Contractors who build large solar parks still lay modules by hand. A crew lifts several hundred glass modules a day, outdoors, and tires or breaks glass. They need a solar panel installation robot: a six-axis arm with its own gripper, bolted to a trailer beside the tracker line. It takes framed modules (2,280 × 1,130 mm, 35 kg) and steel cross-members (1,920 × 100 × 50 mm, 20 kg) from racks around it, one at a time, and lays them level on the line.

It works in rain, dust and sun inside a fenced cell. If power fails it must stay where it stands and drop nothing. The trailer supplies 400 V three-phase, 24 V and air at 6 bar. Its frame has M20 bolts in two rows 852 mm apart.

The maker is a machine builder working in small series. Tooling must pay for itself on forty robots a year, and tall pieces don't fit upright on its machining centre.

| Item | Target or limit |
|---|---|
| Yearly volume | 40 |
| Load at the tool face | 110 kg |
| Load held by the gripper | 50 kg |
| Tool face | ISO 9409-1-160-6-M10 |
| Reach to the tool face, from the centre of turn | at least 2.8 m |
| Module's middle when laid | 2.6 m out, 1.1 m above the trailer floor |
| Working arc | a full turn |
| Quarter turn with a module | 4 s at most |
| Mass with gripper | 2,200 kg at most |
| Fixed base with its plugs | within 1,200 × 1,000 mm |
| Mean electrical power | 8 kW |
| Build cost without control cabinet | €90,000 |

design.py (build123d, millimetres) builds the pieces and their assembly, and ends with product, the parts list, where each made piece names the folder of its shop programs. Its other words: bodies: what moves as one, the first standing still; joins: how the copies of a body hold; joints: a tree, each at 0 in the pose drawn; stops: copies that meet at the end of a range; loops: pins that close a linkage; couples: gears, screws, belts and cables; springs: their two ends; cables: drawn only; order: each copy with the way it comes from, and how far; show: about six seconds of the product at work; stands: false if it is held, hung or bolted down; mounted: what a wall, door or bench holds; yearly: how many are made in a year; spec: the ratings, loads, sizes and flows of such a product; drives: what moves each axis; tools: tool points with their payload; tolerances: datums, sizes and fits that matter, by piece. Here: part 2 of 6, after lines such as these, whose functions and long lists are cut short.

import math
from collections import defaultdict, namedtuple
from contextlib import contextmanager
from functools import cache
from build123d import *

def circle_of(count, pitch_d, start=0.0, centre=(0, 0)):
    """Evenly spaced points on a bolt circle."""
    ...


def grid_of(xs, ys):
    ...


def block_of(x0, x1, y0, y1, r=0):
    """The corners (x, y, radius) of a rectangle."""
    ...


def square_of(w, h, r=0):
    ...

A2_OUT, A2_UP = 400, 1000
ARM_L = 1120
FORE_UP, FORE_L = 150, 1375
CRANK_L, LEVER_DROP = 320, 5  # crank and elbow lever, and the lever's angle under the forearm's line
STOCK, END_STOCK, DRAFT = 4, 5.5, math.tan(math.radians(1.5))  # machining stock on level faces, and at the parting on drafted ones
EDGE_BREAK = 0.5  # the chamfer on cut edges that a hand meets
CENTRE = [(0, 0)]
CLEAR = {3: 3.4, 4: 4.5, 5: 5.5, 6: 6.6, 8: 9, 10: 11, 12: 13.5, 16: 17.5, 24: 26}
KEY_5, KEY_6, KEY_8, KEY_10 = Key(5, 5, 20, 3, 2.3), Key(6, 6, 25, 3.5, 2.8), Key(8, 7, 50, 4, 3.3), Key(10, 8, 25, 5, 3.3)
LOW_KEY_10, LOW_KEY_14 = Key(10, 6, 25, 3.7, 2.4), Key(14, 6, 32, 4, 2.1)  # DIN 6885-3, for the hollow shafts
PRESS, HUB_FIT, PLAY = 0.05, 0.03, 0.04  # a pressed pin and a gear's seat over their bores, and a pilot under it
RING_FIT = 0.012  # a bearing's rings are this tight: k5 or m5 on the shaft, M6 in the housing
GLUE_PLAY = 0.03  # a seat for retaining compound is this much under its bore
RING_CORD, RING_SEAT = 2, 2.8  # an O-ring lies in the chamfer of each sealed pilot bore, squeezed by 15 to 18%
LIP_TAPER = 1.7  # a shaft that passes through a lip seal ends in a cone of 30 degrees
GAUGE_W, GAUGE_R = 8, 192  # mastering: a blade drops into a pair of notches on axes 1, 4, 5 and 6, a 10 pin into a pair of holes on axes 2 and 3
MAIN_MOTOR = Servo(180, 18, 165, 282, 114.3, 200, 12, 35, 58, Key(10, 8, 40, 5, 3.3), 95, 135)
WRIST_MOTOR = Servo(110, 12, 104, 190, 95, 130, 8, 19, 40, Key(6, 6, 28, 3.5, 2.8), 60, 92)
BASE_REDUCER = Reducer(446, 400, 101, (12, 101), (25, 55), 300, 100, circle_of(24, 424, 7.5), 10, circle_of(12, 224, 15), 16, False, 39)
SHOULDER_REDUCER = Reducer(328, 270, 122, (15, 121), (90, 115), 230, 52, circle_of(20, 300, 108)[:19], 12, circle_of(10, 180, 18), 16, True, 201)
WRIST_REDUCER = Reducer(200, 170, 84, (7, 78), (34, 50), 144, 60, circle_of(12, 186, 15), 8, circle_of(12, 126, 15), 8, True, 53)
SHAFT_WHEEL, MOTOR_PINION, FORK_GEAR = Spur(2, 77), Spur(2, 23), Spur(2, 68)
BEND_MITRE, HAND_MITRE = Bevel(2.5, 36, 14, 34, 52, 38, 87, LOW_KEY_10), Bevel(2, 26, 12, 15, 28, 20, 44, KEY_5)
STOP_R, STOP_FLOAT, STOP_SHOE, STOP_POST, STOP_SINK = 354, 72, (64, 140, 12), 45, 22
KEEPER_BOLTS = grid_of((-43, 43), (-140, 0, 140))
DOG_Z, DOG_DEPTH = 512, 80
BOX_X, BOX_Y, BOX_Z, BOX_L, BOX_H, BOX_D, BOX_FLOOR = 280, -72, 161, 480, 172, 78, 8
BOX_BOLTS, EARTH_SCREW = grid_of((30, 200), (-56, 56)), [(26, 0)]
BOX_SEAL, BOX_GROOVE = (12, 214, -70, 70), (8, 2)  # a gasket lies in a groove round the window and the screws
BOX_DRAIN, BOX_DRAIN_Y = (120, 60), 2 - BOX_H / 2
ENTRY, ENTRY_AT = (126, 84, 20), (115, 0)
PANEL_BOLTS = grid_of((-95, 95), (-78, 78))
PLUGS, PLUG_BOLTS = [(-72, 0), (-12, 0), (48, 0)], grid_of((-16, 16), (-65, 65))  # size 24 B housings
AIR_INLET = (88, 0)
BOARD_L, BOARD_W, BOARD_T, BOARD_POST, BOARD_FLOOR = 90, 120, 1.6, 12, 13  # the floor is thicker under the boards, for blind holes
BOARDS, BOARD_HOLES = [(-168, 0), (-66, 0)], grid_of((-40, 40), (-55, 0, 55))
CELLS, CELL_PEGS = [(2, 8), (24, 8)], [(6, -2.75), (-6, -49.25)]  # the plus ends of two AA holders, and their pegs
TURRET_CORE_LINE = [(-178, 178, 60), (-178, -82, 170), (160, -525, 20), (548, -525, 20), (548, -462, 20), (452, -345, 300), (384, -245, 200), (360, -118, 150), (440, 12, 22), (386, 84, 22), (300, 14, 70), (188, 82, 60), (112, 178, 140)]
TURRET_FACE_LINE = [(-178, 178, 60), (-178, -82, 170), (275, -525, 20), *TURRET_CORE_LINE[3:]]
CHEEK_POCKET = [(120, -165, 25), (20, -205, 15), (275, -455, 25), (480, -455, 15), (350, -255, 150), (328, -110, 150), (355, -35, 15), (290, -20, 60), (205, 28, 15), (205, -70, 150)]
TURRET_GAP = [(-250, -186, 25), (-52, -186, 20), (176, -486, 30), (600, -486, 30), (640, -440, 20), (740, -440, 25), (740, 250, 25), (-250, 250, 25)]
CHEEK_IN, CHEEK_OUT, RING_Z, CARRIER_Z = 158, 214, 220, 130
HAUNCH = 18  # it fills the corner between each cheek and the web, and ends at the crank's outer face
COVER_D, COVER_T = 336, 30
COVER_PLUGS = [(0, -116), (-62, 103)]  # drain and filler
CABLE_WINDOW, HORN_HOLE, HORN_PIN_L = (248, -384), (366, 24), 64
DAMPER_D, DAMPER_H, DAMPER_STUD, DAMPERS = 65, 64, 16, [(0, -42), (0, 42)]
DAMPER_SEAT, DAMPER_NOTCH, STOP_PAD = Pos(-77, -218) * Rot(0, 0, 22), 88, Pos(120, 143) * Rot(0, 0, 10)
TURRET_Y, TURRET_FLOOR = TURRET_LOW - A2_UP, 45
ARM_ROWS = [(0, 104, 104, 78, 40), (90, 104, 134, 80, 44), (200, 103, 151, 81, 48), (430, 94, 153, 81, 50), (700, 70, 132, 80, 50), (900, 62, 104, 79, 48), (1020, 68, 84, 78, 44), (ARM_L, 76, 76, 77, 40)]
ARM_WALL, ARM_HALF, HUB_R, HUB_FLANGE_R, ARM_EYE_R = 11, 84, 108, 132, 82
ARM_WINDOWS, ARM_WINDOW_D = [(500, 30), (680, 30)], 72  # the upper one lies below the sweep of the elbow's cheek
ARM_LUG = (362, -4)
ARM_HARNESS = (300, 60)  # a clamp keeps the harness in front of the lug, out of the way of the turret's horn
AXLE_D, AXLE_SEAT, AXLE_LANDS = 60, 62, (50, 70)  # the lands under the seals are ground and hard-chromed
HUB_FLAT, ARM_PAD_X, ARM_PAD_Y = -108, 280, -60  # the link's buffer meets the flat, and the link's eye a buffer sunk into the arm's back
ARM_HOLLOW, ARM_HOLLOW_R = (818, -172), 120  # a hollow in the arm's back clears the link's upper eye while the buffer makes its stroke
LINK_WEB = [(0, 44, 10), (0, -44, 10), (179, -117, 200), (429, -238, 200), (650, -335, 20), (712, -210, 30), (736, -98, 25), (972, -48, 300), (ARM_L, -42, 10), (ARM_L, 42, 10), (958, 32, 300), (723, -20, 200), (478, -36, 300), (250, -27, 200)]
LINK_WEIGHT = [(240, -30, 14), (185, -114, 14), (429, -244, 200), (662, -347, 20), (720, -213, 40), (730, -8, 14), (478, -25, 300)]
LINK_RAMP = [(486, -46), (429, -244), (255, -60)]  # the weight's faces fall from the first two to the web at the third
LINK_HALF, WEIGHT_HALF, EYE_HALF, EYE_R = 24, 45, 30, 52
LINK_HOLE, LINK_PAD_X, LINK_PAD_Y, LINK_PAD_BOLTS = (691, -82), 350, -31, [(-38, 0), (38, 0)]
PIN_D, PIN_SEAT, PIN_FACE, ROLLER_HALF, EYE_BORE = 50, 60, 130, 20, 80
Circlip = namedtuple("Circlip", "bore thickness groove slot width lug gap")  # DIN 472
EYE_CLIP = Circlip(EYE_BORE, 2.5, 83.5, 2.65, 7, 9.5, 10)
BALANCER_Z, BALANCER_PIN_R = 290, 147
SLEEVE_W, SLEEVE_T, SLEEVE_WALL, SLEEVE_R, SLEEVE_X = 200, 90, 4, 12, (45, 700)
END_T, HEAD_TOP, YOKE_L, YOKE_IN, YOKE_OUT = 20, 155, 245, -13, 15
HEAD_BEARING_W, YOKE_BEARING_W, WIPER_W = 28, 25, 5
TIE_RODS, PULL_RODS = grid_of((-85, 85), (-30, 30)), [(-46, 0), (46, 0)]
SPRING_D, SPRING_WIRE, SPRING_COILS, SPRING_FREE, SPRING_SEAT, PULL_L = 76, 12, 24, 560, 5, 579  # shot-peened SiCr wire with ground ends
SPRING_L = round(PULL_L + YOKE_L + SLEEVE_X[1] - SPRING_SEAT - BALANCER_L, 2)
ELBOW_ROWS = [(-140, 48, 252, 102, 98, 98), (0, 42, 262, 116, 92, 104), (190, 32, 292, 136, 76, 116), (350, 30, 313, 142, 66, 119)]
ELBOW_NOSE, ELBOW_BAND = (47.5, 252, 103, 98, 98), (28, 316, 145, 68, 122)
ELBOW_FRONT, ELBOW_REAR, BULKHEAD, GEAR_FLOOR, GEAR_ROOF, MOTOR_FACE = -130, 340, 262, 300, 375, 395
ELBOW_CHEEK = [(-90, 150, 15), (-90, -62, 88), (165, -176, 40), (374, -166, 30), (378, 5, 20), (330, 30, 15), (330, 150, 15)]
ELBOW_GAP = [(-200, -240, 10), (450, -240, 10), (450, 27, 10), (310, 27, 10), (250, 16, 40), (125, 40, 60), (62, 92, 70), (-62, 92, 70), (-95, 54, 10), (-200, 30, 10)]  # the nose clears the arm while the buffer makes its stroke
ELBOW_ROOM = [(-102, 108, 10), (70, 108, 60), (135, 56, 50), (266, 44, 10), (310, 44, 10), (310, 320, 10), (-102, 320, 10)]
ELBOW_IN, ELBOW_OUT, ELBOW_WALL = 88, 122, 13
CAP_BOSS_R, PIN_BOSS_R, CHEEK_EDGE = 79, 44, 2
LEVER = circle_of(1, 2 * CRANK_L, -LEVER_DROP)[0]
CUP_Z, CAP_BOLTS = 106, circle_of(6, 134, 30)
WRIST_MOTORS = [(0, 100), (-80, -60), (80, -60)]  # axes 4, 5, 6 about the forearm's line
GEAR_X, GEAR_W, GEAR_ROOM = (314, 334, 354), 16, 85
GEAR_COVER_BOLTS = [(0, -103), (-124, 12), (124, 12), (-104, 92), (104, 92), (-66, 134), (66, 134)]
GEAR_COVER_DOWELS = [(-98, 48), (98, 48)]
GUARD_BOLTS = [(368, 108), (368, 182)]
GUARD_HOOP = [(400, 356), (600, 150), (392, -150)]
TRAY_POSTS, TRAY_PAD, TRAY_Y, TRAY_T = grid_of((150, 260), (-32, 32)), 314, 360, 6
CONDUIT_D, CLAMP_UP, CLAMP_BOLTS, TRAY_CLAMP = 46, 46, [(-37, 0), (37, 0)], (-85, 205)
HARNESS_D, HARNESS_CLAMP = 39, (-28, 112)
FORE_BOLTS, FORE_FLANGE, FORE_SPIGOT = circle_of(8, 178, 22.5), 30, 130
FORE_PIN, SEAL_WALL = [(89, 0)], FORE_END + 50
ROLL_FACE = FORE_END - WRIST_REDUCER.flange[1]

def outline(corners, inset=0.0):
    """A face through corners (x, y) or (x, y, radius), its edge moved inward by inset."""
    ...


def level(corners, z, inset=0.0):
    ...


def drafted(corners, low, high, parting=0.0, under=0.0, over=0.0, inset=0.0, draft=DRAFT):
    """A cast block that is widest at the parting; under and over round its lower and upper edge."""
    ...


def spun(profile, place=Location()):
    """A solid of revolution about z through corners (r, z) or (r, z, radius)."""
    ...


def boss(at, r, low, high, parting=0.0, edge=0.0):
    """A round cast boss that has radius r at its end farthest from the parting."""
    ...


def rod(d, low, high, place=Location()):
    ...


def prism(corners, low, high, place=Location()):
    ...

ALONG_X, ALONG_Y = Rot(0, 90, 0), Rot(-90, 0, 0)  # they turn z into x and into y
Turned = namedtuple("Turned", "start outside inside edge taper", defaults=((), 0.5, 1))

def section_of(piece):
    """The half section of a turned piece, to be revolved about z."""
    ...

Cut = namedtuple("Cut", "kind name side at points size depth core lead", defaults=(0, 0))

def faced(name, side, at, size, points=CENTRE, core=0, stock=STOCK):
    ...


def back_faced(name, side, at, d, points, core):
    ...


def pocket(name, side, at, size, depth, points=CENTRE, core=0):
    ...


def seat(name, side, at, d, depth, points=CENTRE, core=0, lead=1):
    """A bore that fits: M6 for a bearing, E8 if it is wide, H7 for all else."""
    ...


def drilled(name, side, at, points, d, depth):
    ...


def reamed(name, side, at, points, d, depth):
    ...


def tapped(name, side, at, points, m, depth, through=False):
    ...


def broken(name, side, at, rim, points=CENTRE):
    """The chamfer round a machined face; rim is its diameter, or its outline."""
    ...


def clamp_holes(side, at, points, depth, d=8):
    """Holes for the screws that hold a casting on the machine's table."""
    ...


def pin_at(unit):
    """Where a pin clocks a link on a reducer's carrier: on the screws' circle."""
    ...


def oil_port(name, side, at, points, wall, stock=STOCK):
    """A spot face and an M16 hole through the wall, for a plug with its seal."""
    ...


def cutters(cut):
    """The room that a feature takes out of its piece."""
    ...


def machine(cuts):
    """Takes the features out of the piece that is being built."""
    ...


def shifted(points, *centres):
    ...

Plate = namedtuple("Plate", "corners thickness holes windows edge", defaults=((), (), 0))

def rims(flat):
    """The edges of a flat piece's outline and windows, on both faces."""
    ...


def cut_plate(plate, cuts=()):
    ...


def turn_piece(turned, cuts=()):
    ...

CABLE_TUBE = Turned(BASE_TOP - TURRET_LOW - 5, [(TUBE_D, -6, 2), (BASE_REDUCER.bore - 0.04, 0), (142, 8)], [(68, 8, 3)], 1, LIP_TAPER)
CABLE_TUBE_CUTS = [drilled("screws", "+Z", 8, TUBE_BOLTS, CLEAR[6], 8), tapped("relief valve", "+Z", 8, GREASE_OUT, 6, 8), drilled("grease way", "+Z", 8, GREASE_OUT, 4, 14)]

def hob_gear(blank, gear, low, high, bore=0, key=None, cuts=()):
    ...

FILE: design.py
# The stop of axis 1 slides on a long shoe in its drained track, so that the dog has a full turn and 3 degrees more each way.
# On an overrun at speed the post bends at 65 kN, before dog and keeper give, and is changed.
STOP_PIN = Turned(0, [(STOP_SHOE[1] + 8, STOP_SINK - 0.3, 0), (STOP_POST, 150)], edge=1)
STOP_KEEPER = Plate(square_of(112, 330, 16), 20, [(KEEPER_BOLTS, CLEAR[12])], [square_of(STOP_POST + 2, STOP_POST + 2 * STOP_FLOAT + 20, STOP_POST / 2)])
DOG_SEAT = A2_OUT + 270
STOP_DOG = Turned(-DOG_DEPTH, [(STOP_POST - 0.05, 132)], edge=1)


def make_stop_pin():
    with BuildPart() as pin:
        revolve(section_of(STOP_PIN), Axis.Z)
        extrude(outline(square_of(*STOP_SHOE)), STOP_PIN.outside[-1][1], mode=Mode.INTERSECT)
    return pin.part


def make_stop_keeper():
    return cut_plate(STOP_KEEPER)


def make_stop_dog():
    return turn_piece(STOP_DOG)


def make_cable_tube():
    return turn_piece(CABLE_TUBE, CABLE_TUBE_CUTS)


def gasket_groove(x0, x1, y0, y1, w, depth):
    """Four slots in the underside, whose middle lines make a rectangle."""
    return [
        pocket("gasket groove", "-Z", 0, (x1 - x0 + w, w, 3), depth, grid_of([(x0 + x1) / 2], (y0, y1))),
        pocket("gasket groove", "-Z", 0, (w, y1 - y0 + w, 3), depth, grid_of((x0, x1), [(y0 + y1) / 2])),
    ]


PANELS = [(BOX_L / 4, 0), (-BOX_L / 4, 0)]
CONNECTOR_BOX_CUTS = [
    faced("back", "-Z", 0, (BOX_L + 20, BOX_H + 20, 12)),
    faced("rim", "+Z", BOX_D, (BOX_L + 20, BOX_H + 20, 12)),
    faced("floor", "+Z", BOX_FLOOR, (BOX_L / 2 - 18, BOX_H - 42, 11), [(BOX_L / 4 - 8, 0)], stock=2),
    faced("board floor", "+Z", BOARD_FLOOR, (BOX_L / 2 - 18, BOX_H - 42, 11), [(8 - BOX_L / 4, 0)], stock=2),
    *gasket_groove(*BOX_SEAL, *BOX_GROOVE),
    *oil_port("drain", "-Y", BOX_DRAIN_Y, [BOX_DRAIN], 14, stock=3),
    pocket("cable window", "+Z", BOX_FLOOR, ENTRY, BOX_FLOOR + 0.5, [ENTRY_AT]),
    drilled("base screws", "-Z", 0, BOX_BOLTS + EARTH_SCREW, CLEAR[6], BOX_FLOOR),
    tapped("board posts", "+Z", BOARD_FLOOR, shifted(BOARD_HOLES, *BOARDS), 3, 7),
    tapped("panel screws", "+Z", BOX_D, shifted(PANEL_BOLTS, *PANELS), 6, 12),
]
# The box's panel and lid
PANEL_T, LID_T, GASKET_FREE, GASKET_T = 5, 3, 1.5, 1
PANEL_TOP = BOX_D + GASKET_T + PANEL_T
LID, LID_WINDOW, BRAKE_BUTTONS = square_of(BOX_L / 2, BOX_H, 8), square_of(208, 132, 8), grid_of((-60, -20), (36, 0, -36))
BRAKE_KEY = [(22, 42)]
RIM_HOLES, SOCKETS = (shifted(PANEL_BOLTS, *PANELS), CLEAR[6]), shifted(PLUGS, PANELS[0])
PANEL_WINDOWS = [block_of(x - 17.5, x + 17.5, -56, 56, 2) for x, _ in SOCKETS] + [[(x + PANELS[1][0], y, r) for x, y, r in LID_WINDOW]]
CONNECTOR_PANEL = Plate(square_of(BOX_L, BOX_H, 8), PANEL_T, [RIM_HOLES, (shifted([AIR_INLET], PANELS[0]), 16.5)], PANEL_WINDOWS)
CONNECTOR_PANEL_CUTS = [tapped("connector screws", "+Z", PANEL_T, shifted(PLUG_BOLTS, *SOCKETS), 4, PANEL_T, through=True)]
SERVICE_LID = Plate(LID, LID_T, [(PANEL_BOLTS, CLEAR[6]), (BRAKE_BUTTONS, 12.3), (BRAKE_KEY, 19.3)])
PANEL_GASKET = Plate(square_of(BOX_L, BOX_H, 8), GASKET_FREE, [RIM_HOLES], [square_of(BOX_L - 20, BOX_H - 28, 16)])
LID_GASKET = Plate(LID, GASKET_FREE, [(PANEL_BOLTS, CLEAR[6])], [LID_WINDOW])
BOX_GASKET = Plate(block_of(*BOX_SEAL), 3)  # its middle line


@cache
def connector_box_pattern():
    with BuildPart() as form:
        add(drafted(square_of(BOX_L + 4, BOX_H + 4, 12), -STOCK, BOX_D + STOCK, -STOCK))
        add(drafted(square_of(BOX_L - 20, BOX_H - 28, 16), BOX_FLOOR + 2, BOX_D + 10, BOX_D + 10, under=4), mode=Mode.SUBTRACT)
        add(drafted(block_of(4 - BOX_L / 2, -12, 6 - BOX_H / 2, BOX_H / 2 - 6, 6), 0, BOARD_FLOOR + 2))
    return form.part


def make_connector_box():
    with BuildPart() as box:
        add(connector_box_pattern())
        machine(CONNECTOR_BOX_CUTS)
    return box.part


def make_box_gasket():
    half = BOX_GROOVE[0] / 2 - 1
    with BuildPart() as gasket:
        extrude(outline(BOX_GASKET.corners, -half), BOX_GASKET.thickness)
        extrude(outline(BOX_GASKET.corners, half), BOX_GASKET.thickness, mode=Mode.SUBTRACT)
    return gasket.part


def make_connector_panel():
    return cut_plate(CONNECTOR_PANEL, CONNECTOR_PANEL_CUTS)


def make_service_lid():
    return cut_plate(SERVICE_LID)


BARE_BOARD = Plate(square_of(BOARD_L, BOARD_W), BOARD_T, [(BOARD_HOLES, 3.2)])


def make_brake_release_board():
    return cut_plate(BARE_BOARD)


def make_encoder_backup_board():
    return cut_plate(BARE_BOARD, [drilled("holder pegs", "+Z", BOARD_T, shifted(CELL_PEGS, *CELLS), 2.65, BOARD_T)])


# ---------------------------------------------------------------- turret and shoulder

BOTH_SIDES = (("+Z", 1), ("-Z", -1))
A1_AT = [(A2_OUT, 0)]
GAUGE_LEAN = 45  # the lower arm is mastered leaning forward by this, with the forearm level
CHEEK_CLAMPS, SOLE_CLAMPS = [(-116, 159), (-120, -150), (290, -130), (330, -440)], shifted(grid_of((-190, -115, 115, 190), (-120, 120)), *A1_AT)
TURRET_CUTS = [
    *[clamp_holes(side, way * RING_Z, CHEEK_CLAMPS, RING_Z - CHEEK_IN + 4) for side, way in BOTH_SIDES],
    clamp_holes("-Y", TURRET_Y - 8.3, SOLE_CLAMPS, 12, 14),
    clamp_holes("-Y", TURRET_Y, SOLE_CLAMPS, TURRET_FLOOR + 6),
    *[cut for side, way in BOTH_SIDES for cut in (
        faced("reducer land", side, way * RING_Z, 356, core=SHOULDER_REDUCER.pilot - 12),
        seat("reducer pilot", side, way * RING_Z, SHOULDER_REDUCER.pilot, 24, core=SHOULDER_REDUCER.pilot - 12),
        pocket("mastering notch", side, way * 218, (46, 26, 6), 10, [(356, -499)]),
        tapped("reducer screws", side, way * RING_Z, SHOULDER_REDUCER.case_holes, 12, 27),
        tapped("fork pocket screws", side, way * 218, [(262, -497), (510, -497)], 16, 28))],
    drilled("horn pin", "+Z", CHEEK_OUT, [HORN_HOLE], 34, CHEEK_OUT - CHEEK_IN),
    reamed("gauge hole", "+Z", CHEEK_OUT, circle_of(1, 2 * GAUGE_R, 90 + GAUGE_LEAN), 10, CHEEK_OUT - CHEEK_IN),
    reamed("gauge hole", "-Z", -CHEEK_OUT, circle_of(1, 2 * GAUGE_R, -LEVER_DROP), 10, CHEEK_OUT - CHEEK_IN),
    pocket("gauge notch", "-Z", -218, (GAUGE_W, 36, 3), 8, [(A2_OUT, TURRET_Y + 9)]),
    drilled("well drain", "-Z", -218, [(A2_OUT + 12, TURRET_Y + 8)], 12, 141),
    faced("sole", "-Y", TURRET_Y - 5, (600, 460, 12), A1_AT, stock=END_STOCK),
    seat("reducer register", "-Y", TURRET_Y - 5, BASE_REDUCER.carrier, 5, A1_AT, core=160),
    back_faced("screw land", "-Y", TURRET_Y + TURRET_FLOOR, 252, A1_AT, 160),
    drilled("reducer screws", "-Y", TURRET_Y, shifted(BASE_REDUCER.carrier_holes, *A1_AT), CLEAR[16], TURRET_FLOOR),
    reamed("reducer pin", "-Y", TURRET_Y, shifted(pin_at(BASE_REDUCER), *A1_AT), 10, 14),
    Cut("point drill", "dog", "+X", DOG_SEAT, [(DOG_Z - A2_UP, 0)], STOP_POST, DOG_DEPTH + 1),
]
DAMPER_HOLES = tapped("dampers", "+Y", 0, DAMPERS, 12, DAMPER_STUD + 4)  # square to their seat


@cache
def turret_pattern():
    with BuildPart() as form:
        rows = [(TURRET_FACE_LINE, -CHEEK_OUT), (TURRET_CORE_LINE, -110), (TURRET_CORE_LINE, 0), (TURRET_CORE_LINE, 110), (TURRET_FACE_LINE, CHEEK_OUT)]
        loft([level(line, z, (abs(z) - CHEEK_OUT) * DRAFT) for line, z in rows], ruled=True)
        fillet([edge for end in (0, -1) for edge in form.faces().sort_by(Axis.Z)[end].edges()], 7)
        add(boss((0, 0), 166, -RING_Z - STOCK, RING_Z + STOCK))
        add(drafted(block_of(-158, -30, -216, -120, 14), -196, 196, under=6, over=6))  # bridge
        add(drafted([(-40, 20, 4), (-40, -22, 14), (30, -87, 4), (34, 20, 4)], -DAMPER_NOTCH - 12, DAMPER_NOTCH + 12).moved(DAMPER_SEAT))  # the corbel under the dampers
        add(drafted(block_of(DOG_SEAT - 110, DOG_SEAT - 4, -500, -446, 6), -40, 40))  # the dog's boss
        add(spun([(0, -560), (275, -560), (275, -456, 14), (0, -444)], Pos(A2_OUT, 0) * ALONG_Y) & drafted(block_of(100, 700, TURRET_Y - 5 - END_STOCK, -400, 10), -218, 218, draft=0.7 * DRAFT))
    return form.part


@cache
def turret_core():
    with BuildPart() as core:
        extrude(level(TURRET_GAP, -CHEEK_IN), 2 * CHEEK_IN)
        chamfer([edge for end in (0, -1) for edge in core.faces().sort_by(Axis.Z)[end].edges()], HAUNCH)
        add(drafted(block_of(-240, 730, -600, 240, 20), -CHEEK_IN - 1, CHEEK_IN + 1), mode=Mode.INTERSECT)
        add(rod(72, DOG_SEAT - DOG_DEPTH - 22, DOG_SEAT - 10, Pos(0, DOG_Z - A2_UP) * ALONG_X), mode=Mode.SUBTRACT)
        add(drafted(CHEEK_POCKET, -CHEEK_OUT + 18, CHEEK_OUT - 18, under=8, over=8))
        add(prism(block_of(-84, 56, 0, 70, 4), -DAMPER_NOTCH, DAMPER_NOTCH, DAMPER_SEAT))
        r = SHOULDER_REDUCER.pilot / 2
        half = [(r + 3, RING_Z - 22), (r - STOCK, RING_Z - 22), (r - STOCK - 2, RING_Z + 50), (0, RING_Z + 50)]
        add(spun([*[(x, -z) for x, z in half[::-1]], *half]))
        add(drafted(square_of(58, 54, 18), -CHEEK_OUT - 30, CHEEK_OUT + 30).moved(Pos(*CABLE_WINDOW)))
        add(spun([(0, -603), (80, -600), (80, -470), (0, -470)], Pos(A2_OUT, 0) * ALONG_Y))
        loft([level(block_of(DOG_SEAT, 729 - abs(z) / 20, -556 + abs(z) / 20, -430), z) for z in (-70, 0, 70)], ruled=True)  # its print leaves a flat for the dog
        add(rod(36, DOG_SEAT - DOG_DEPTH + 2, DOG_SEAT + 10, Pos(0, DOG_Z - A2_UP) * ALONG_X))
    return core.part


def make_turret():
    with BuildPart() as turret:
        add(turret_pattern())
        add(turret_core(), mode=Mode.SUBTRACT)
        machine(TURRET_CUTS)
        add([hole.moved(DAMPER_SEAT) for hole in cutters(DAMPER_HOLES)], mode=Mode.SUBTRACT)
    return turret.part


SHOULDER_COVER = Turned(0, [(COVER_D, COVER_T, 3)], [(SHOULDER_REDUCER.pilot + 0.1, 10, RING_SEAT), (MAIN_MOTOR.pilot, COVER_T, RING_SEAT)], 1)
SHOULDER_COVER_CUTS = [
    pocket("screw heads", "+Z", COVER_T, 20, 13, SHOULDER_REDUCER.case_holes),
    seat("balancer pin", "+Z", COVER_T, 26, 12, [(0, BALANCER_PIN_R)], lead=0.5),
    tapped("balancer screw", "+Z", COVER_T - 12, [(0, BALANCER_PIN_R)], 12, COVER_T - 12, through=True),
    drilled("reducer screws", "+Z", COVER_T - 13, SHOULDER_REDUCER.case_holes, CLEAR[12], COVER_T - 13),
    tapped("motor screws", "+Z", COVER_T, circle_of(4, MAIN_MOTOR.circle, 45), 12, COVER_T - 10, through=True),
    tapped("oil plugs", "+Z", COVER_T, COVER_PLUGS, 16, COVER_T - 10, through=True),
]
HORN_PIN = Turned(0, [(33.95, HORN_PIN_L + CHEEK_OUT - CHEEK_IN - 3)], edge=1)


def make_shoulder_cover():
    return turn_piece(SHOULDER_COVER, SHOULDER_COVER_CUTS)


def make_horn_pin():
    return turn_piece(HORN_PIN)


# ---------------------------------------------------------------- lower arm, crank and rear link

ARM_EYE = [(ARM_L, 0)]
# Arm and crank don't touch: each rides on its own reducer's main bearings, which bear 11,000 N m. Load, link and balancers ask 8,700 of the arm's and 4,700 of the crank's at most.
HUB_FACE, HUB_CAP, CORE_CAP = CARRIER_Z + 5, 120, 100
ARM_CLAMPS = [(220, 20), (800, 25), (980, 10)]  # they drain the arm too
ARM_HARNESS_BOLTS = shifted([(y, x) for x, y in CLAMP_BOLTS], ARM_HARNESS)
LOWER_ARM_CUTS = [
    *[clamp_holes(side, way * ARM_HALF, ARM_CLAMPS, 24) for side, way in BOTH_SIDES],
    faced("hub", "-Z", -ARM_HALF, 236, core=84),
    faced("eye", "-Z", -ARM_HALF, 180, ARM_EYE, core=48),
    faced("window lands", "-Z", -ARM_HALF, 104, ARM_WINDOWS, core=60),
    seat("end cap", "-Z", -ARM_HALF, CORE_CAP, 13, core=84),
    seat("windows", "-Z", -ARM_HALF, ARM_WINDOW_D, 24, ARM_WINDOWS, core=60),
    pocket("axle way", "-Z", -ARM_HALF, AXLE_SEAT - 0.6, 52, ARM_EYE, core=48),
    faced("hub flange", "+Z", HUB_FACE, 280, core=104),
    faced("eye", "+Z", ARM_HALF, 180, ARM_EYE, core=48),
    faced("window lands", "+Z", ARM_HALF, 104, ARM_WINDOWS, core=60),
    faced("harness land", "+Z", ARM_HALF, (48, 110, 12), [ARM_HARNESS]),
    seat("reducer register", "+Z", HUB_FACE, SHOULDER_REDUCER.carrier, 5, core=104),
    seat("end cap", "+Z", CARRIER_Z, HUB_CAP, 13, core=104),
    seat("windows", "+Z", ARM_HALF, ARM_WINDOW_D, 24, ARM_WINDOWS, core=60),
    pocket("axle way", "+Z", ARM_HALF, AXLE_SEAT - 0.6, 52, ARM_EYE, core=48),
    seat("axle", "-Z", -ARM_HALF, AXLE_SEAT, 52, ARM_EYE, core=AXLE_SEAT - 0.6),
    seat("axle", "+Z", ARM_HALF, AXLE_SEAT, 52, ARM_EYE, core=AXLE_SEAT - 0.6),
    tapped("reducer screws", "+Z", CARRIER_Z, SHOULDER_REDUCER.carrier_holes, 16, 29),
    reamed("reducer pin", "+Z", CARRIER_Z, pin_at(SHOULDER_REDUCER), 10, 14),
    reamed("gauge hole", "+Z", ARM_HALF - 2, [(GAUGE_R, 0)], 10, 14),
    tapped("harness screws", "+Z", ARM_HALF, ARM_HARNESS_BOLTS, 6, 16, through=True),
    tapped("buffer screws", "-Y", ARM_PAD_Y, shifted(LINK_PAD_BOLTS, (ARM_PAD_X, 0)), 8, 16, through=True),
    drilled("hub drain", "-X", -HUB_FLANGE_R - 4, CENTRE, 12, 26),
]


def arm_section(x, back, front, half, r, wall=0):
    """The arm's box section, crowned at the parting on its front and back."""
    corners = [(-back, 0, 150), (3 - back, -half, r / 2), (front - 8, -half, r), (front, 0, 150), (front - 8, half, r), (3 - back, half, r / 2)]
    return outline(corners, wall).moved(Plane.YZ.offset(x).location)


def arm_hollow(wall=0):
    """It is drafted both ways from the parting."""
    r = ARM_HOLLOW_R + wall
    return spun([(0, -90), (r + 3, -90), (r, 0), (r + 3, 90), (0, 90)], Pos(*ARM_HOLLOW))


@cache
def lower_arm_pattern():
    with BuildPart() as form:
        loft([arm_section(*row) for row in ARM_ROWS])
        add(arm_hollow(), mode=Mode.SUBTRACT)
        top = ARM_HALF + STOCK
        add(spun([(0, -top), (HUB_R - 2, -top, 8), (HUB_FLANGE_R + 3, 0), (HUB_FLANGE_R - 2, HUB_FACE + STOCK), (0, HUB_FACE + STOCK)]))
        add(boss(*ARM_EYE, ARM_EYE_R, -top, top, edge=8))
        add([boss(at, 46, -top, top) for at in ARM_WINDOWS])
        add(boss(ARM_LUG, 29, 60, 132, edge=6))
        add(drafted(square_of(38, 100, 8), 60, top).moved(Pos(*ARM_HARNESS)))
        add(drafted([(-36, 0, 10), (-66, -46, 4), (66, -46, 4), (36, 0, 10)], -70, 70).moved(STOP_PAD))  # the pad that meets the dampers
    return form.part


@cache
def lower_arm_core():
    with BuildPart() as core:
        loft([arm_section(*row, ARM_WALL) for row in ARM_ROWS])
        add(arm_hollow(ARM_WALL), mode=Mode.SUBTRACT)
        add(rod(112, -90, 90, Pos(ARM_L, 0)), mode=Mode.SUBTRACT)
        add(rod(132, -90, -44), mode=Mode.SUBTRACT)
        add(prism([(-80, 0), (-45, -28, 20), (45, -28, 20), (80, 0)], -90, 90, STOP_PAD), mode=Mode.SUBTRACT)
        add(spun([(0, -135), (42, -135), (44, -44), (64, -44), (66, -60), (97, -60, 12), (114, 0, 40), (112, 88, 12), (55, 88, 8), (52, 185), (0, 185)]))
        add([prism(block_of(-100, 100, -140, HUB_FLAT + 16), -42, 42), prism(block_of(ARM_PAD_X - 87, ARM_PAD_X + 87, -140, ARM_PAD_Y + 16, 22), -90, 49)], mode=Mode.SUBTRACT)
        add([boss(at, 30, -135, 135) for at in ARM_WINDOWS])
        add(spun([(0, -135), (24, -135), (26, -36), (34, -36), (34, 36), (26, 36), (24, 135), (0, 135)], Pos(ARM_L, 0)))
        add(rod(40, ARM_L - 80, ARM_L, ALONG_X))
    return core.part

def lower_arm_side_cores():
    """They leave the two flats for the buffers of axis 3"""
    flat = drafted(block_of(-88, 88, -210, HUB_FLAT + 2, 4), -30, 30) & prism(block_of(-100, 100, -220, HUB_FLAT), -30, 30)
    recess = drafted(block_of(ARM_PAD_X - 75, ARM_PAD_X + 75, -210, ARM_PAD_Y + 2, 12), -95, 38) & prism(block_of(0, ARM_L, -220, ARM_PAD_Y), -95, 38)
    return [flat, recess]


def make_lower_arm():
    with BuildPart() as arm:
        add(lower_arm_pattern())
        add([lower_arm_core(), *lower_arm_side_cores()], mode=Mode.SUBTRACT)
        machine(LOWER_ARM_CUTS)
    return arm.part


CRANK_EYE, CRANK_IN, CRANK_OUT = [(CRANK_L, 0)], ARM_HALF + 4, CARRIER_Z + 10
CRANK_CLAMPS = grid_of((145, 172, 200), (-44, 44))
CRANK_CUTS = [
    clamp_holes("+Z", -CRANK_IN, CRANK_CLAMPS, CRANK_OUT - CRANK_IN),
    clamp_holes("+Z", -CRANK_IN, CRANK_CLAMPS, 7, 14),
    clamp_holes("-Z", -CRANK_OUT, CRANK_CLAMPS, 7, 14),
    faced("hub", "-Z", -CRANK_OUT, 276),
    faced("eye", "-Z", -CRANK_OUT, 130, CRANK_EYE),
    seat("reducer register", "-Z", -CRANK_OUT, SHOULDER_REDUCER.carrier, CRANK_OUT - CARRIER_Z),
    faced("eye", "+Z", -EYE_HALF - 2, 130, CRANK_EYE),
    faced("hub", "+Z", -CRANK_IN, 276),
    pocket("pin way", "-Z", -CRANK_OUT, PIN_SEAT - 0.6, 55, CRANK_EYE, core=46),
    pocket("pin way", "+Z", -EYE_HALF - 2, PIN_SEAT - 0.6, 55, CRANK_EYE, core=46),
    seat("pin", "-Z", -CRANK_OUT, PIN_SEAT, CRANK_OUT - EYE_HALF - 1.5, CRANK_EYE, core=PIN_SEAT - 0.6),
    tapped("reducer screws", "-Z", -CARRIER_Z, SHOULDER_REDUCER.carrier_holes, 16, CARRIER_Z - CRANK_IN, through=True),
    reamed("reducer pin", "-Z", -CARRIER_Z, pin_at(SHOULDER_REDUCER), 10, 14),
    reamed("gauge hole", "-Z", 1 - CRANK_OUT, [(GAUGE_R, 0)], 10, 14),
]
CRANK_PARTING = -(CRANK_IN + CRANK_OUT) / 2


@cache
def crank_pattern():
    with BuildPart() as form:
        add(drafted([(0, -120, 10), (170, -84, 200), (CRANK_L, -53, 10), (CRANK_L, 53, 10), (170, 84, 200), (0, 120, 10)], 1 - CRANK_OUT, -CRANK_IN - 1, CRANK_PARTING, under=6, over=6))
        add(boss((0, 0), 128, -CRANK_OUT - STOCK, -CRANK_IN + STOCK, CRANK_PARTING))
        add(boss(*CRANK_EYE, EYE_R + 2, -CRANK_OUT - STOCK, -EYE_HALF - 2 + STOCK, CRANK_PARTING))
    return form.part


def crank_core():
    return boss(*CRANK_EYE, 23, -CRANK_OUT - 40, 10, CRANK_PARTING)


def make_crank():
    with BuildPart() as crank:
        add(crank_pattern())
        add(crank_core(), mode=Mode.SUBTRACT)
        machine(CRANK_CUTS)
    return crank.part


LINK_EYES = [(0, 0), (ARM_L, 0)]
LINK_CLAMPS = [(130, -30), (800, -45), (1000, -5)]
REAR_LINK_CUTS = [
    clamp_holes("+Z", LINK_HALF, LINK_CLAMPS, 2 * LINK_HALF),
    *[faced("eyes", side, way * EYE_HALF, 2 * EYE_R + 12, LINK_EYES) for side, way in BOTH_SIDES],
    seat("bearings NNF5010", "+Z", EYE_HALF, EYE_BORE, EYE_HALF + ROLLER_HALF, LINK_EYES),
    Cut("groove", "circlips", "+Z", ROLLER_HALF + EYE_CLIP.slot, LINK_EYES, EYE_CLIP.groove, EYE_CLIP.slot, EYE_BORE),
    pocket("shoulders", "-Z", -EYE_HALF, EYE_BORE - 8, EYE_HALF - ROLLER_HALF + 1, LINK_EYES),
    drilled("lifting hole", "+Z", WEIGHT_HALF, [LINK_HOLE], 22, 2 * WEIGHT_HALF),
    faced("buffer land", "+Y", LINK_PAD_Y, (126, 130, 10), [(LINK_PAD_X, 0)], stock=6),
    tapped("buffer screws", "+Y", LINK_PAD_Y, shifted(LINK_PAD_BOLTS, (LINK_PAD_X, 0)), 8, 16),
]


@cache
def rear_link_pattern():
    with BuildPart() as form:
        add(drafted(LINK_WEIGHT, -WEIGHT_HALF, WEIGHT_HALF, under=8, over=8))
        for way in (1, -1):
            a, b, c = (Vector(*p, way * z) for p, z in zip(LINK_RAMP, (WEIGHT_HALF, WEIGHT_HALF, LINK_HALF + 2)))
            split(bisect_by=Plane(a, z_dir=(b - a).cross(c - a) * way), keep=Keep.TOP)
        add(drafted(LINK_WEB, -LINK_HALF, LINK_HALF, under=7, over=7))
        add([boss(at, EYE_R - 1, -EYE_HALF - STOCK, EYE_HALF + STOCK) for at in LINK_EYES])
    return form.part


def make_rear_link():
    with BuildPart() as link:
        add(rear_link_pattern())
        machine(REAR_LINK_CUTS)
    return link.part


# Pivots
CRANK_PIN = Turned(-CRANK_OUT - 6, [(PIN_SEAT + 8, -CRANK_OUT), (PIN_SEAT + PRESS, -ROLLER_HALF), (PIN_D + RING_FIT, ROLLER_HALF - 1)], edge=1)
LEVER_PIN = Turned(-PIN_FACE - 6, [(PIN_SEAT + 8, -PIN_FACE), (PIN_SEAT - 0.03, -ROLLER_HALF), (PIN_D + RING_FIT, ROLLER_HALF - 1), (PIN_D - PLAY, PIN_FACE)], edge=1)  # its end screw draws it into the bearing
CRANK_PIN_CUTS, LEVER_PIN_CUTS = ([tapped("end screw", "+Z", pin.outside[-1][1], CENTRE, 16, 32)] for pin in (CRANK_PIN, LEVER_PIN))
PIN_SLEEVE = Turned(ROLLER_HALF, [(PIN_SEAT - PLAY, PIN_FACE + 1)], [(PIN_D, PIN_FACE + 1)])
PIN_WASHER = Turned(0, [(PIN_SEAT - 2, 8)], [(CLEAR[16], 8)])
NUT_Z, AXLE_END = CUP_Z + 23, BALANCER_Z + HEAD_BEARING_W / 2 - 0.5
AXLE_STEPS = [(AXLE_D + RING_FIT, NUT_Z - 4), (52, NUT_Z), (55, NUT_Z + 13), (AXLE_LANDS[0], BALANCER_Z - HEAD_BEARING_W / 2), (40 + RING_FIT, AXLE_END)]  # bearing, relief, M55 x 2, seal, balancer
AXLE_FAR = [(d, -z) for (d, _), z in zip(AXLE_STEPS, [CUP_Z - 2] + [z for _, z in AXLE_STEPS])][::-1]
# The axle slides in up to its collar. The near nut clamps cone, spacer and arm against that; the far nut sets the bearings.
ELBOW_AXLE = Turned(-AXLE_END, [*AXLE_FAR, (AXLE_LANDS[1], -ARM_HALF), (AXLE_SEAT - 0.02, ARM_HALF - 1), *AXLE_STEPS], edge=1)
AXLE_SPACER = Turned(ARM_HALF, [(AXLE_LANDS[1], CUP_Z)], [(AXLE_D + 0.06, CUP_Z)], 1)
ELBOW_AXLE_CUTS = [tapped("end screw", side, way * AXLE_END, CENTRE, 16, 32) for side, way in BOTH_SIDES]
ELBOW_CAP = Turned(-4, [(94.85, 0), (156, 8), (100, 24)], [(84, 15), (68, 24)], 1)
ELBOW_CAP_CUTS = [drilled("screws", "+Z", 8, CAP_BOLTS, CLEAR[6], 8)]


def make_crank_pin():
    return turn_piece(CRANK_PIN, CRANK_PIN_CUTS)


def make_lever_pin():
    return turn_piece(LEVER_PIN, LEVER_PIN_CUTS)


def make_pin_washer():
    return turn_piece(PIN_WASHER)


def make_axle_spacer():
    return turn_piece(AXLE_SPACER)


def make_pin_sleeve():
    return turn_piece(PIN_SLEEVE)


def make_elbow_axle():
    return turn_piece(ELBOW_AXLE, ELBOW_AXLE_CUTS)


def make_elbow_cap():
    return turn_piece(ELBOW_CAP, ELBOW_CAP_CUTS)


# ---------------------------------------------------------------- spring balancers

HEAD_HALF = SLEEVE_T / 2 + 2
BALANCER_HEAD_CUTS = [
    faced("outer face", "+Z", HEAD_HALF, (230, 230, 12), [(-52, 0)], stock=3),
    seat("bearing 22208", "+Z", HEAD_HALF, 80, HEAD_HALF + HEAD_BEARING_W / 2, core=62),
    faced("tube land", "+X", SLEEVE_X[0], (230, 120, 12), stock=5),
    tapped("tie rods", "+X", SLEEVE_X[0], TIE_RODS, 10, 26),
]


@cache
def balancer_head_pattern():
    with BuildPart() as form:
        add(drafted([(-HEAD_TOP, -103, 34), (SLEEVE_X[0] + 5, -103, 11), (SLEEVE_X[0] + 5, 103, 11), (-HEAD_TOP, 103, 34)], -HEAD_HALF, HEAD_HALF + 3, -HEAD_HALF, over=7))
    return form.part


def balancer_head_core():
    with BuildPart() as core:
        add(drafted(block_of(-HEAD_TOP + 12, 12, -91, 91, 22), -HEAD_HALF - 35, HEAD_HALF - 12, -HEAD_HALF, over=8))
        add(boss((0, 0), 51, -20, HEAD_HALF, HEAD_HALF, edge=3), mode=Mode.SUBTRACT)
        add(boss((0, 0), 31, -HEAD_HALF - 30, 90, -HEAD_HALF))
    return core.part


def make_balancer_head():
    with BuildPart() as head:
        add(balancer_head_pattern())
        add(balancer_head_core(), mode=Mode.SUBTRACT)
        machine(BALANCER_HEAD_CUTS)
    return head.part


def make_balancer_tube():
    with BuildPart() as tube:
        with BuildSketch(Plane.XY.offset(SLEEVE_X[0])):
            RectangleRounded(SLEEVE_W, SLEEVE_T, SLEEVE_R)
            RectangleRounded(SLEEVE_W - 2 * SLEEVE_WALL, SLEEVE_T - 2 * SLEEVE_WALL, SLEEVE_R - SLEEVE_WALL, mode=Mode.SUBTRACT)
        extrude(amount=SLEEVE_X[1] - SLEEVE_X[0])
    return tube.part


BALANCER_END = Plate(square_of(SLEEVE_W, SLEEVE_T, SLEEVE_R), END_T)
BALANCER_END_CUTS = [
    seat("wipers", "+Z", END_T, 28, WIPER_W, PULL_RODS, lead=0.5),
    seat("bushes", "+Z", END_T - WIPER_W, 23, END_T - WIPER_W + 0.5, PULL_RODS, lead=0.5),
    drilled("tie rods", "+Z", END_T, TIE_RODS, CLEAR[10], END_T),
    drilled("drains", "+Z", END_T, [(-91, 0), (91, 0)], 6, END_T),
]
BALANCER_YOKE_CUTS = [
    faced("inner face", "-Z", YOKE_IN, 96, stock=3),
    faced("outer face", "+Z", YOKE_OUT, 96, stock=3),
    seat("bearing 22206", "+Z", YOKE_OUT, 62, YOKE_BEARING_W),
    pocket("shoulder", "+Z", YOKE_OUT - YOKE_BEARING_W, 55, YOKE_OUT - YOKE_IN - YOKE_BEARING_W + 0.5),
    faced("rod land", "-X", -YOKE_L, (170, 60, 12)),
    tapped("pull rods", "-X", -YOKE_L, PULL_RODS, 16, 28),
]
# Inside the balancers
PULL_ROD = Turned(-26, [(16, -4, 1.5), (13, 0), (20, PULL_L), (13, PULL_L + 4), (16, PULL_L + 32, 1.5)])
SPRING_PLATE = Turned(-12, [(SPRING_D, 0), (48, 30)], [(16.5, 0), (21, 30)], 1)
SPRING_GUIDE = Turned(-300, [(47, -SPRING_SEAT, 4), (SPRING_D - 2, 0)], [(21, 0)], 1)
BALANCER_PIN = Turned(-11, [(26 - PLAY, 0), (36, 5), (30 + RING_FIT, YOKE_BEARING_W + 4.5)], [(CLEAR[12], YOKE_BEARING_W + 4.5)])  # its screw clamps the collar on the cover


def make_balancer_end():
    return cut_plate(BALANCER_END, BALANCER_END_CUTS)


@cache
def balancer_yoke_pattern():
    with BuildPart() as form:
        add(drafted([(0, -38, 6), (0, 38, 6), (-85, 28, 120), (-YOKE_L + 25, 70, 6), (-YOKE_L + 25, -70, 6), (-85, -28, 120)], -11, 11, under=4, over=4))
        add(drafted(block_of(-YOKE_L - STOCK, -YOKE_L + 42, -73, 73, 7), -17, 17, under=4, over=4))
        add(boss((0, 0), 42, YOKE_IN - 3, YOKE_OUT + 3))
        panel = [(-56, 0, 7), (-YOKE_L + 48, 46, 7), (-YOKE_L + 48, -46, 7)]  # sunk between the two ribs
        add([drafted(panel, 6, 12, 12, under=2), drafted(panel, -12, -6, -12, over=2)], mode=Mode.SUBTRACT)
    return form.part


def make_balancer_yoke():
    with BuildPart() as yoke:
        add(balancer_yoke_pattern())
        machine(BALANCER_YOKE_CUTS)
    return yoke.part


def make_pull_rod():
    return turn_piece(PULL_ROD)


def make_spring_plate():
    return turn_piece(SPRING_PLATE)


def make_spring_guide():
    return turn_piece(SPRING_GUIDE)


def make_balancer_pin():
    return turn_piece(BALANCER_PIN)


def make_balancer_spring():
    with BuildPart() as spring:  # the room that its coils take
        with BuildSketch():
            Circle(SPRING_D / 2)
            Circle(SPRING_D / 2 - SPRING_WIRE, mode=Mode.SUBTRACT)
        extrude(amount=SPRING_L)
    return spring.part


# ---------------------------------------------------------------- elbow


def on_shaft(points):
    """Points about the forearm's line, as (y, z) of the elbow."""
    return [(FORE_UP + y, -x) for x, y in points]


def elbow_corners(low, high, half, under, over):
    """The housing's section as (y, z), crowned at the parting."""
    return [(low, 0, 60), (low + 3, -half, under), (high - 4, -half, over), (high, 0, 60), (high - 4, half, over), (low + 3, half, under)]


SHAFT_LINE, SHAFT_RETAINERS = on_shaft(CENTRE), circle_of(2, 86)
ELBOW_CLAMPS = [(45, -98), (110, 10), (170, -140), (240, -20), (335, -135)]
ELBOW_HOUSING_CUTS = [
    *[clamp_holes(side, way * ELBOW_OUT, ELBOW_CLAMPS, ELBOW_OUT - ELBOW_IN + 1) for side, way in BOTH_SIDES],
    faced("rear face", "+X", ELBOW_REAR, (310, 320, 10), [(179, 0)], stock=8),
    broken("rear face", "+X", ELBOW_REAR, elbow_corners(*ELBOW_BAND)),
    faced("bulkhead", "+X", BULKHEAD, 112, SHAFT_LINE, core=54),
    seat("bearing 61910", "+X", BULKHEAD, 72, 12, SHAFT_LINE, core=54, lead=0.5),
    seat("shaft seal", "+X", BULKHEAD - 12, 68, 13, SHAFT_LINE, core=54, lead=0.5),
    tapped("retainers", "+X", BULKHEAD, on_shaft(SHAFT_RETAINERS), 6, 13),
    tapped("cover screws", "+X", ELBOW_REAR, on_shaft(GEAR_COVER_BOLTS), 8, 18),
    reamed("cover dowels", "+X", ELBOW_REAR, on_shaft(GEAR_COVER_DOWELS), 10, 14),
    faced("forearm land", "-X", ELBOW_FRONT, 224, SHAFT_LINE, core=120, stock=END_STOCK),
    broken("forearm land", "-X", ELBOW_FRONT, elbow_corners(*ELBOW_NOSE)),
    seat("forearm register", "-X", ELBOW_FRONT, FORE_SPIGOT, 8, SHAFT_LINE, core=120),
    tapped("forearm screws", "-X", ELBOW_FRONT, on_shaft(FORE_BOLTS), 12, 24),
    reamed("forearm pin", "-X", ELBOW_FRONT, on_shaft(FORE_PIN), 10, 14),
    *[cut for side, way in BOTH_SIDES[::-1] for cut in (
        faced("cap land", side, way * PIN_FACE, 176, core=68),
        faced("pin land", side, way * PIN_FACE, 100, [LEVER]),
        broken("cap land", side, way * PIN_FACE, 2 * CAP_BOSS_R),
        broken("pin land", side, way * PIN_FACE, 2 * PIN_BOSS_R, [LEVER]),
        seat("bearing 32012", side, way * PIN_FACE, 95, PIN_FACE - CUP_Z, core=68),
        seat("shaft seal", side, way * CUP_Z, 85, CUP_Z - ELBOW_IN + 1, core=68),
        pocket("pin way", side, way * PIN_FACE, PIN_SEAT - 0.3, 50, [LEVER], core=46),
        pocket("pin way", side, way * (PIN_FACE - 50), PIN_SEAT - 0.9, PIN_FACE - EYE_HALF - 52, [LEVER], core=46),
        seat("lever pin", side, way * PIN_FACE, PIN_SEAT, PIN_FACE - EYE_HALF - 2, [LEVER], core=PIN_SEAT - 0.9),
        tapped("cap screws", side, way * PIN_FACE, CAP_BOLTS, 6, 15))],
    faced("tray land", "+Y", TRAY_PAD, (180, 130, 10), [(205, 0)], stock=6),
    tapped("harness screws", "+Z", ELBOW_OUT, shifted(CLAMP_BOLTS, HARNESS_CLAMP), 6, 12),
    tapped("tray screws", "+Y", TRAY_PAD, TRAY_POSTS, 10, 17),
]


def elbow_sections(wall=0):
    return [outline(elbow_corners(*row[1:]), wall).moved(Plane.YZ.offset(row[0]).location) for row in ELBOW_ROWS]


def gear_room(z, inset=0.0):
    """The trefoil round the three wheels and their pinions"""
    with BuildSketch(Plane.XY.offset(z)) as room:
        Circle(GEAR_ROOM - inset)
        with Locations(*WRIST_MOTORS):
            Circle(51 - inset)
        fillet([v for v in room.vertices() if abs(math.hypot(v.X, v.Y) - GEAR_ROOM + inset) < 1e-3 and min(math.dist((v.X, v.Y), p) for p in WRIST_MOTORS) < 51.01 - inset], 12 + inset)
    return room.sketch.face()


@cache
def elbow_housing_pattern():
    with BuildPart() as form:
        loft(elbow_sections())
        add(drafted(block_of(ELBOW_FRONT - END_STOCK, ELBOW_REAR + 8, -50, 400, 10), -160, 160), mode=Mode.INTERSECT)
        add(drafted(ELBOW_CHEEK, -ELBOW_OUT, ELBOW_OUT, under=10, over=10))
        band = prism(elbow_corners(*ELBOW_BAND), ELBOW_REAR - 40, ELBOW_REAR + 10, Plane.YZ.location)  # the raised band at the cover's joint
        add(band & drafted(block_of(ELBOW_REAR - 32, ELBOW_REAR + 8, -50, 400, 10), -160, 160))
        add(boss((0, 0), CAP_BOSS_R, -PIN_FACE - STOCK, PIN_FACE + STOCK))
        add(boss(LEVER, PIN_BOSS_R, -PIN_FACE - STOCK, PIN_FACE + STOCK))
        add(drafted(block_of(133, 277, 240, TRAY_PAD + 5, 8), -54, 54, under=5, over=5))
    return form.part


@cache
def elbow_housing_core():
    with BuildPart() as core:
        loft(elbow_sections(ELBOW_WALL))
        extrude(level(ELBOW_ROOM, -160), 320, mode=Mode.INTERSECT)
        add(prism(block_of(120, 330, TRAY_PAD - 32, 340, 8), -48, 48), mode=Mode.SUBTRACT)
        line = Pos(0, FORE_UP) * ALONG_X
        extrude(gear_room(GEAR_FLOOR - 16, -10).moved(line), 60, (1, 0, 0), mode=Mode.SUBTRACT)
        add(rod(144, BULKHEAD - 24, GEAR_FLOOR, line), mode=Mode.SUBTRACT)
        add(spun([(0, -203), (60, -200), (60, -116), (36, -100), (36, -60), (27, -50), (27, BULKHEAD + STOCK), (60, BULKHEAD + STOCK), (61, 320), (0, 320)], line))
        extrude(gear_room(GEAR_FLOOR).moved(line), 60, (1, 0, 0))
        add(drafted(block_of(ELBOW_REAR + 3, 420, 27, 330, 5), -150, 150))
    return core.part


@cache
def elbow_gap_core():
    with BuildPart() as core:
        half = ELBOW_IN + CHEEK_EDGE + 1
        add(drafted(ELBOW_GAP, -half, half))
        for way in (1, -1):  # the cheeks' inner edges are cast with a chamfer
            loft([level(ELBOW_CHEEK, way * (ELBOW_IN + z), ELBOW_IN * DRAFT + CHEEK_EDGE - z) for z in (0, 2 * CHEEK_EDGE)], ruled=True, mode=Mode.SUBTRACT)
        for low in (-half - 1, EYE_HALF + 3):  # the lever's lugs
            add(prism([(LEVER[0] - 50, LEVER[1] - 50, 49), (LEVER[0] + 50, LEVER[1] - 50, 49), (LEVER[0] + 50, 40), (LEVER[0] - 50, 40)], low, low + half - EYE_HALF - 2), mode=Mode.SUBTRACT)
        add(boss(LEVER, EYE_R + 5, -EYE_HALF - 3, EYE_HALF + 3))
        add(boss((0, 0), 34, -180, 180))
        add(boss(LEVER, 23, -170, 170))
    return core.part


def make_elbow_housing():
    with BuildPart() as housing:
        add(elbow_housing_pattern())
        add(elbow_housing_core(), mode=Mode.SUBTRACT)
        add(elbow_gap_core(), mode=Mode.SUBTRACT)
        machine(ELBOW_HOUSING_CUTS)
    return housing.part


GUARD_Z = ELBOW_BAND[2] + 3
GUARD_HOLES = [(y - FORE_UP, x) for x, y in GUARD_BOLTS]
GEAR_COVER_CUTS = [
    faced("joint face", "-Z", ELBOW_REAR, (330, 310, 12), [(0, 22)]),
    pocket("hub relief", "-Z", GEAR_ROOF - 2, 34, 15),
    reamed("dowels", "-Z", ELBOW_REAR, GEAR_COVER_DOWELS, 10, 12),
    faced("motor face", "+Z", MOTOR_FACE, (330, 310, 12), [(0, 22)]),
    seat("motor pilots", "+Z", MOTOR_FACE, WRIST_MOTOR.pilot, MOTOR_FACE - GEAR_ROOF + 3, WRIST_MOTORS, lead=RING_SEAT),
    pocket("screw heads", "+Z", MOTOR_FACE, 15, 10, GEAR_COVER_BOLTS),
    drilled("cover screws", "-Z", ELBOW_REAR, GEAR_COVER_BOLTS, CLEAR[8], MOTOR_FACE - 10 - ELBOW_REAR),
    tapped("motor screws", "+Z", MOTOR_FACE, shifted(circle_of(4, WRIST_MOTOR.circle, 45), *WRIST_MOTORS), 8, 15),
    tapped("oil plugs", "+Z", MOTOR_FACE, [(0, -72), (-62, 20)], 16, MOTOR_FACE - GEAR_ROOF + 2, through=True),  # drain, and filler at the oil's level
    *[cut for side, way in (("+X", 1), ("-X", -1)) for cut in (
        faced("guard land", side, way * GUARD_Z, (130, 80, 10), [(-5, 368)]),
        tapped("guard screws", side, way * GUARD_Z, GUARD_HOLES, 8, 14))],
]


@cache
def gear_cover_pattern():
    with BuildPart() as form:
        add(drafted([(z, y - FORE_UP, r) for y, z, r in elbow_corners(*ELBOW_BAND[:3], 30, ELBOW_BAND[4])], ELBOW_REAR - STOCK, MOTOR_FACE + STOCK))
        add(drafted(block_of(-GUARD_Z - STOCK, GUARD_Z + STOCK, -60, 50, 6), ELBOW_REAR - STOCK, MOTOR_FACE + STOCK))
    return form.part


def gear_cover_core():
    with BuildPart() as core:
        loft([gear_room(ELBOW_REAR - 35, 1.2), gear_room(ELBOW_REAR - STOCK), gear_room(GEAR_ROOF - 2, 1.2)], ruled=True)
    return core.part


def make_gear_cover():
    with BuildPart() as cover:
        add(gear_cover_pattern())
        add(gear_cover_core(), mode=Mode.SUBTRACT)
        machine(GEAR_COVER_CUTS)
    return cover.part


GUARD_T, GUARD_BAR = 8, 15


def motor_guard_blank():
    with BuildPart() as guard:
        with BuildSketch():
            hoop = Edge.make_three_point_arc(*GUARD_HOOP)
            SlotArc(hoop, GUARD_BAR)
            spine = [hoop @ 0, (368, 290), (368, -40), hoop @ 1]
            spokes = [(hoop @ 0.2, (470, 190)), (hoop @ 0.34, (470, 190)), (hoop @ 0.62, (470, 40)), (hoop @ 0.8, (470, 40)), (hoop @ 0.8, (368, -40)), ((470, 190), (470, 40)), ((470, 190), (368, 220))]
            for a, b in [*zip(spine, spine[1:]), *spokes]:
                a, b = Vector(a), Vector(b)
                SlotCenterPoint((a + b) / 2, b, 24 if a.X == b.X == spine[1][0] else GUARD_BAR - 3)
            add(outline(block_of(352, 384, 88, 202, 8)))
            with Locations(*GUARD_BOLTS):
                Circle(CLEAR[8] / 2, mode=Mode.SUBTRACT)
        extrude(amount=GUARD_T)
    return guard.part


def make_motor_guard():
    with BuildPart() as guard:
        add(motor_guard_blank())
        chamfer(rims(guard), EDGE_BREAK)
    return guard.part


# The wrist's three drive lines; z is the elbow's x
# Each shaft is one piece, located at one end and free to grow at the other. They turn at 1,200 rpm at most; the first critical speed is 1,630.
# Their ends and steps are cones, which lead into seals and bearings and stop the hubs. The gears on the two tubes go on warm.
ROLL_D, BEND_D = 50, 35  # drawn tubes, ground for gears, seals and bearings; the inner rings sit in retaining compound
WHEEL_D, PINION_D = (gear.module * (gear.teeth + 2) for gear in (SHAFT_WHEEL, MOTOR_PINION))
ROLL_SEAT, ROLL_BORE, ROLL_END, BEND_BORE, BEND_RING, BEND_END, HAND_END = 49, 38, BULKHEAD + 35, 19, 306, GEAR_X[1] + GEAR_W, GEAR_ROOF + 3
HUB_LEAD, HAND_D, NEEDLE_D, NEEDLE_W, NEEDLE_DEPTH = 0.35, 16, 24, 14, 230
HAND_RING, HAND_CLIP = HAND_MITRE.back + 13, Circlip(42, 1.75, 44.5, 1.85, 4.1, 5.9, 7)  # the hand shaft is located by a bearing behind a circlip in the bend shaft's mitre gear
ROLL_WHEEL = Turned(BULKHEAD, [(62, BULKHEAD + 7), (76, GEAR_X[0]), (WHEEL_D, GEAR_X[0] + GEAR_W, 0)], [(ROLL_SEAT, ROLL_END), (62, GEAR_X[0] + GEAR_W)])
BEND_WHEEL = Turned(BEND_RING + 14, [(50, GEAR_X[1]), (WHEEL_D, BEND_END, 0)], [(BEND_MITRE.bore, BEND_END)])
HAND_WHEEL = Turned(GEAR_X[2], [(WHEEL_D, GEAR_X[2] + GEAR_W, 0), (28, HAND_END)], [(HAND_MITRE.bore, HAND_END)])
PINION_SEAT = MOTOR_FACE - 5
ROLL_PINION, BEND_PINION, HAND_PINION = (Turned(x, [(PINION_D, x + GEAR_W, 0), (34, PINION_SEAT)], [(WRIST_MOTOR.shaft, PINION_SEAT)]) for x in GEAR_X)
ROLL_SOCKET = ROLL_FACE + WRIST_REDUCER.length + 2
ROLL_SEAL = (BEND_D, 47, 7)  # in the floor of that socket; it keeps the oil of axis 4 out of the socket and the roll tube
# The two tubes run in lip seals: their lands are ground 0.05 under size and hard-chromed
ROLL_STEPS = [(ROLL_D - 0.05, ROLL_SOCKET + 45, 0.9), (ROLL_D, BULKHEAD - 28), (ROLL_D - 0.05, BULKHEAD + HUB_LEAD), (ROLL_SEAT + HUB_FIT, ROLL_END, 0.5)]
ROLL_TUBE = Turned(ROLL_SOCKET + 3, ROLL_STEPS, [(ROLL_BORE, ROLL_END, 0)], taper=LIP_TAPER)
BEND_STEPS = [(BEND_MITRE.bore + HUB_FIT, BEND_MITRE.back - FORE_L, 0.5), (BEND_D - 0.05, ROLL_SOCKET + 5), (BEND_D, BEND_RING - 14), (BEND_D - 0.05, BEND_WHEEL.start + HUB_LEAD), (BEND_MITRE.bore + HUB_FIT, BEND_END, 0.5)]
BEND_TUBE = Turned(HAND_RING + 1 - FORE_L, BEND_STEPS, [(BEND_BORE, BEND_END, 0)], taper=LIP_TAPER)
NEEDLE_SEATS = [Cut("point drill", "needle bearings", side, at, CENTRE, NEEDLE_D, NEEDLE_DEPTH, lead=0.8) for side, at in (("-Z", BEND_TUBE.start), ("+Z", BEND_END))]  # reamed
NEEDLE_SPACER = Turned(0, [(NEEDLE_D - 0.1, NEEDLE_DEPTH - 2 * NEEDLE_W - 1)], [(20, NEEDLE_DEPTH - 2 * NEEDLE_W - 1)])
# Nothing is pressed onto the hand shaft: its gears slide on over keys, and end screws clamp them, the front one with the bearing against a collar.
HAND_STEPS = [(HAND_MITRE.bore - GLUE_PLAY, HAND_RING + 4.5 - FORE_L, 0.5), (HAND_D, GEAR_X[2] + HUB_LEAD), (HAND_MITRE.bore - GLUE_PLAY, HAND_END - 0.5, 0.5)]
HAND_SHAFT = Turned(HAND_MITRE.front + 0.5 - FORE_L, HAND_STEPS, taper=LIP_TAPER)
HAND_SHAFT_CUTS = [tapped("end screw", side, at, CENTRE, 6, 15) for side, at in (("-Z", HAND_SHAFT.start), ("+Z", HAND_STEPS[-1][1]))]
THRUST_COLLAR = Turned(HAND_RING, [(22, HAND_RING + 5, 0)], [(HAND_MITRE.bore, HAND_RING + 1, 0), (HAND_MITRE.bore, HAND_RING + 5)])
GEAR_WASHER = Turned(0, [(26, 3)], [(CLEAR[6], 3)], 0)
ROLL_KEYS = [(ROLL_D, LOW_KEY_14, ROLL_SOCKET + 22), (ROLL_SEAT, LOW_KEY_14, ROLL_END - 18)]
BEND_KEYS = [(BEND_MITRE.bore, LOW_KEY_10, z) for z in (BEND_MITRE.back - 14 - FORE_L, BEND_END - 15)]
HAND_KEYS = [(HAND_MITRE.bore, KEY_5, z) for z in (HAND_MITRE.back - 11 - FORE_L, HAND_END - 12.5)]


def make_roll_wheel():
    return hob_gear(ROLL_WHEEL, SHAFT_WHEEL, GEAR_X[0], GEAR_X[0] + GEAR_W, ROLL_SEAT, LOW_KEY_14)


def make_bend_wheel():
    return hob_gear(BEND_WHEEL, SHAFT_WHEEL, GEAR_X[1], BEND_END, BEND_MITRE.bore, LOW_KEY_10)


def make_hand_wheel():
    return hob_gear(HAND_WHEEL, SHAFT_WHEEL, GEAR_X[2], GEAR_X[2] + GEAR_W, HAND_MITRE.bore, KEY_5)


def make_roll_pinion():
    return hob_gear(ROLL_PINION, MOTOR_PINION, GEAR_X[0], GEAR_X[0] + GEAR_W, WRIST_MOTOR.shaft, WRIST_MOTOR.key)


def make_bend_pinion():
    return hob_gear(BEND_PINION, MOTOR_PINION, GEAR_X[1], GEAR_X[1] + GEAR_W, WRIST_MOTOR.shaft, WRIST_MOTOR.key)
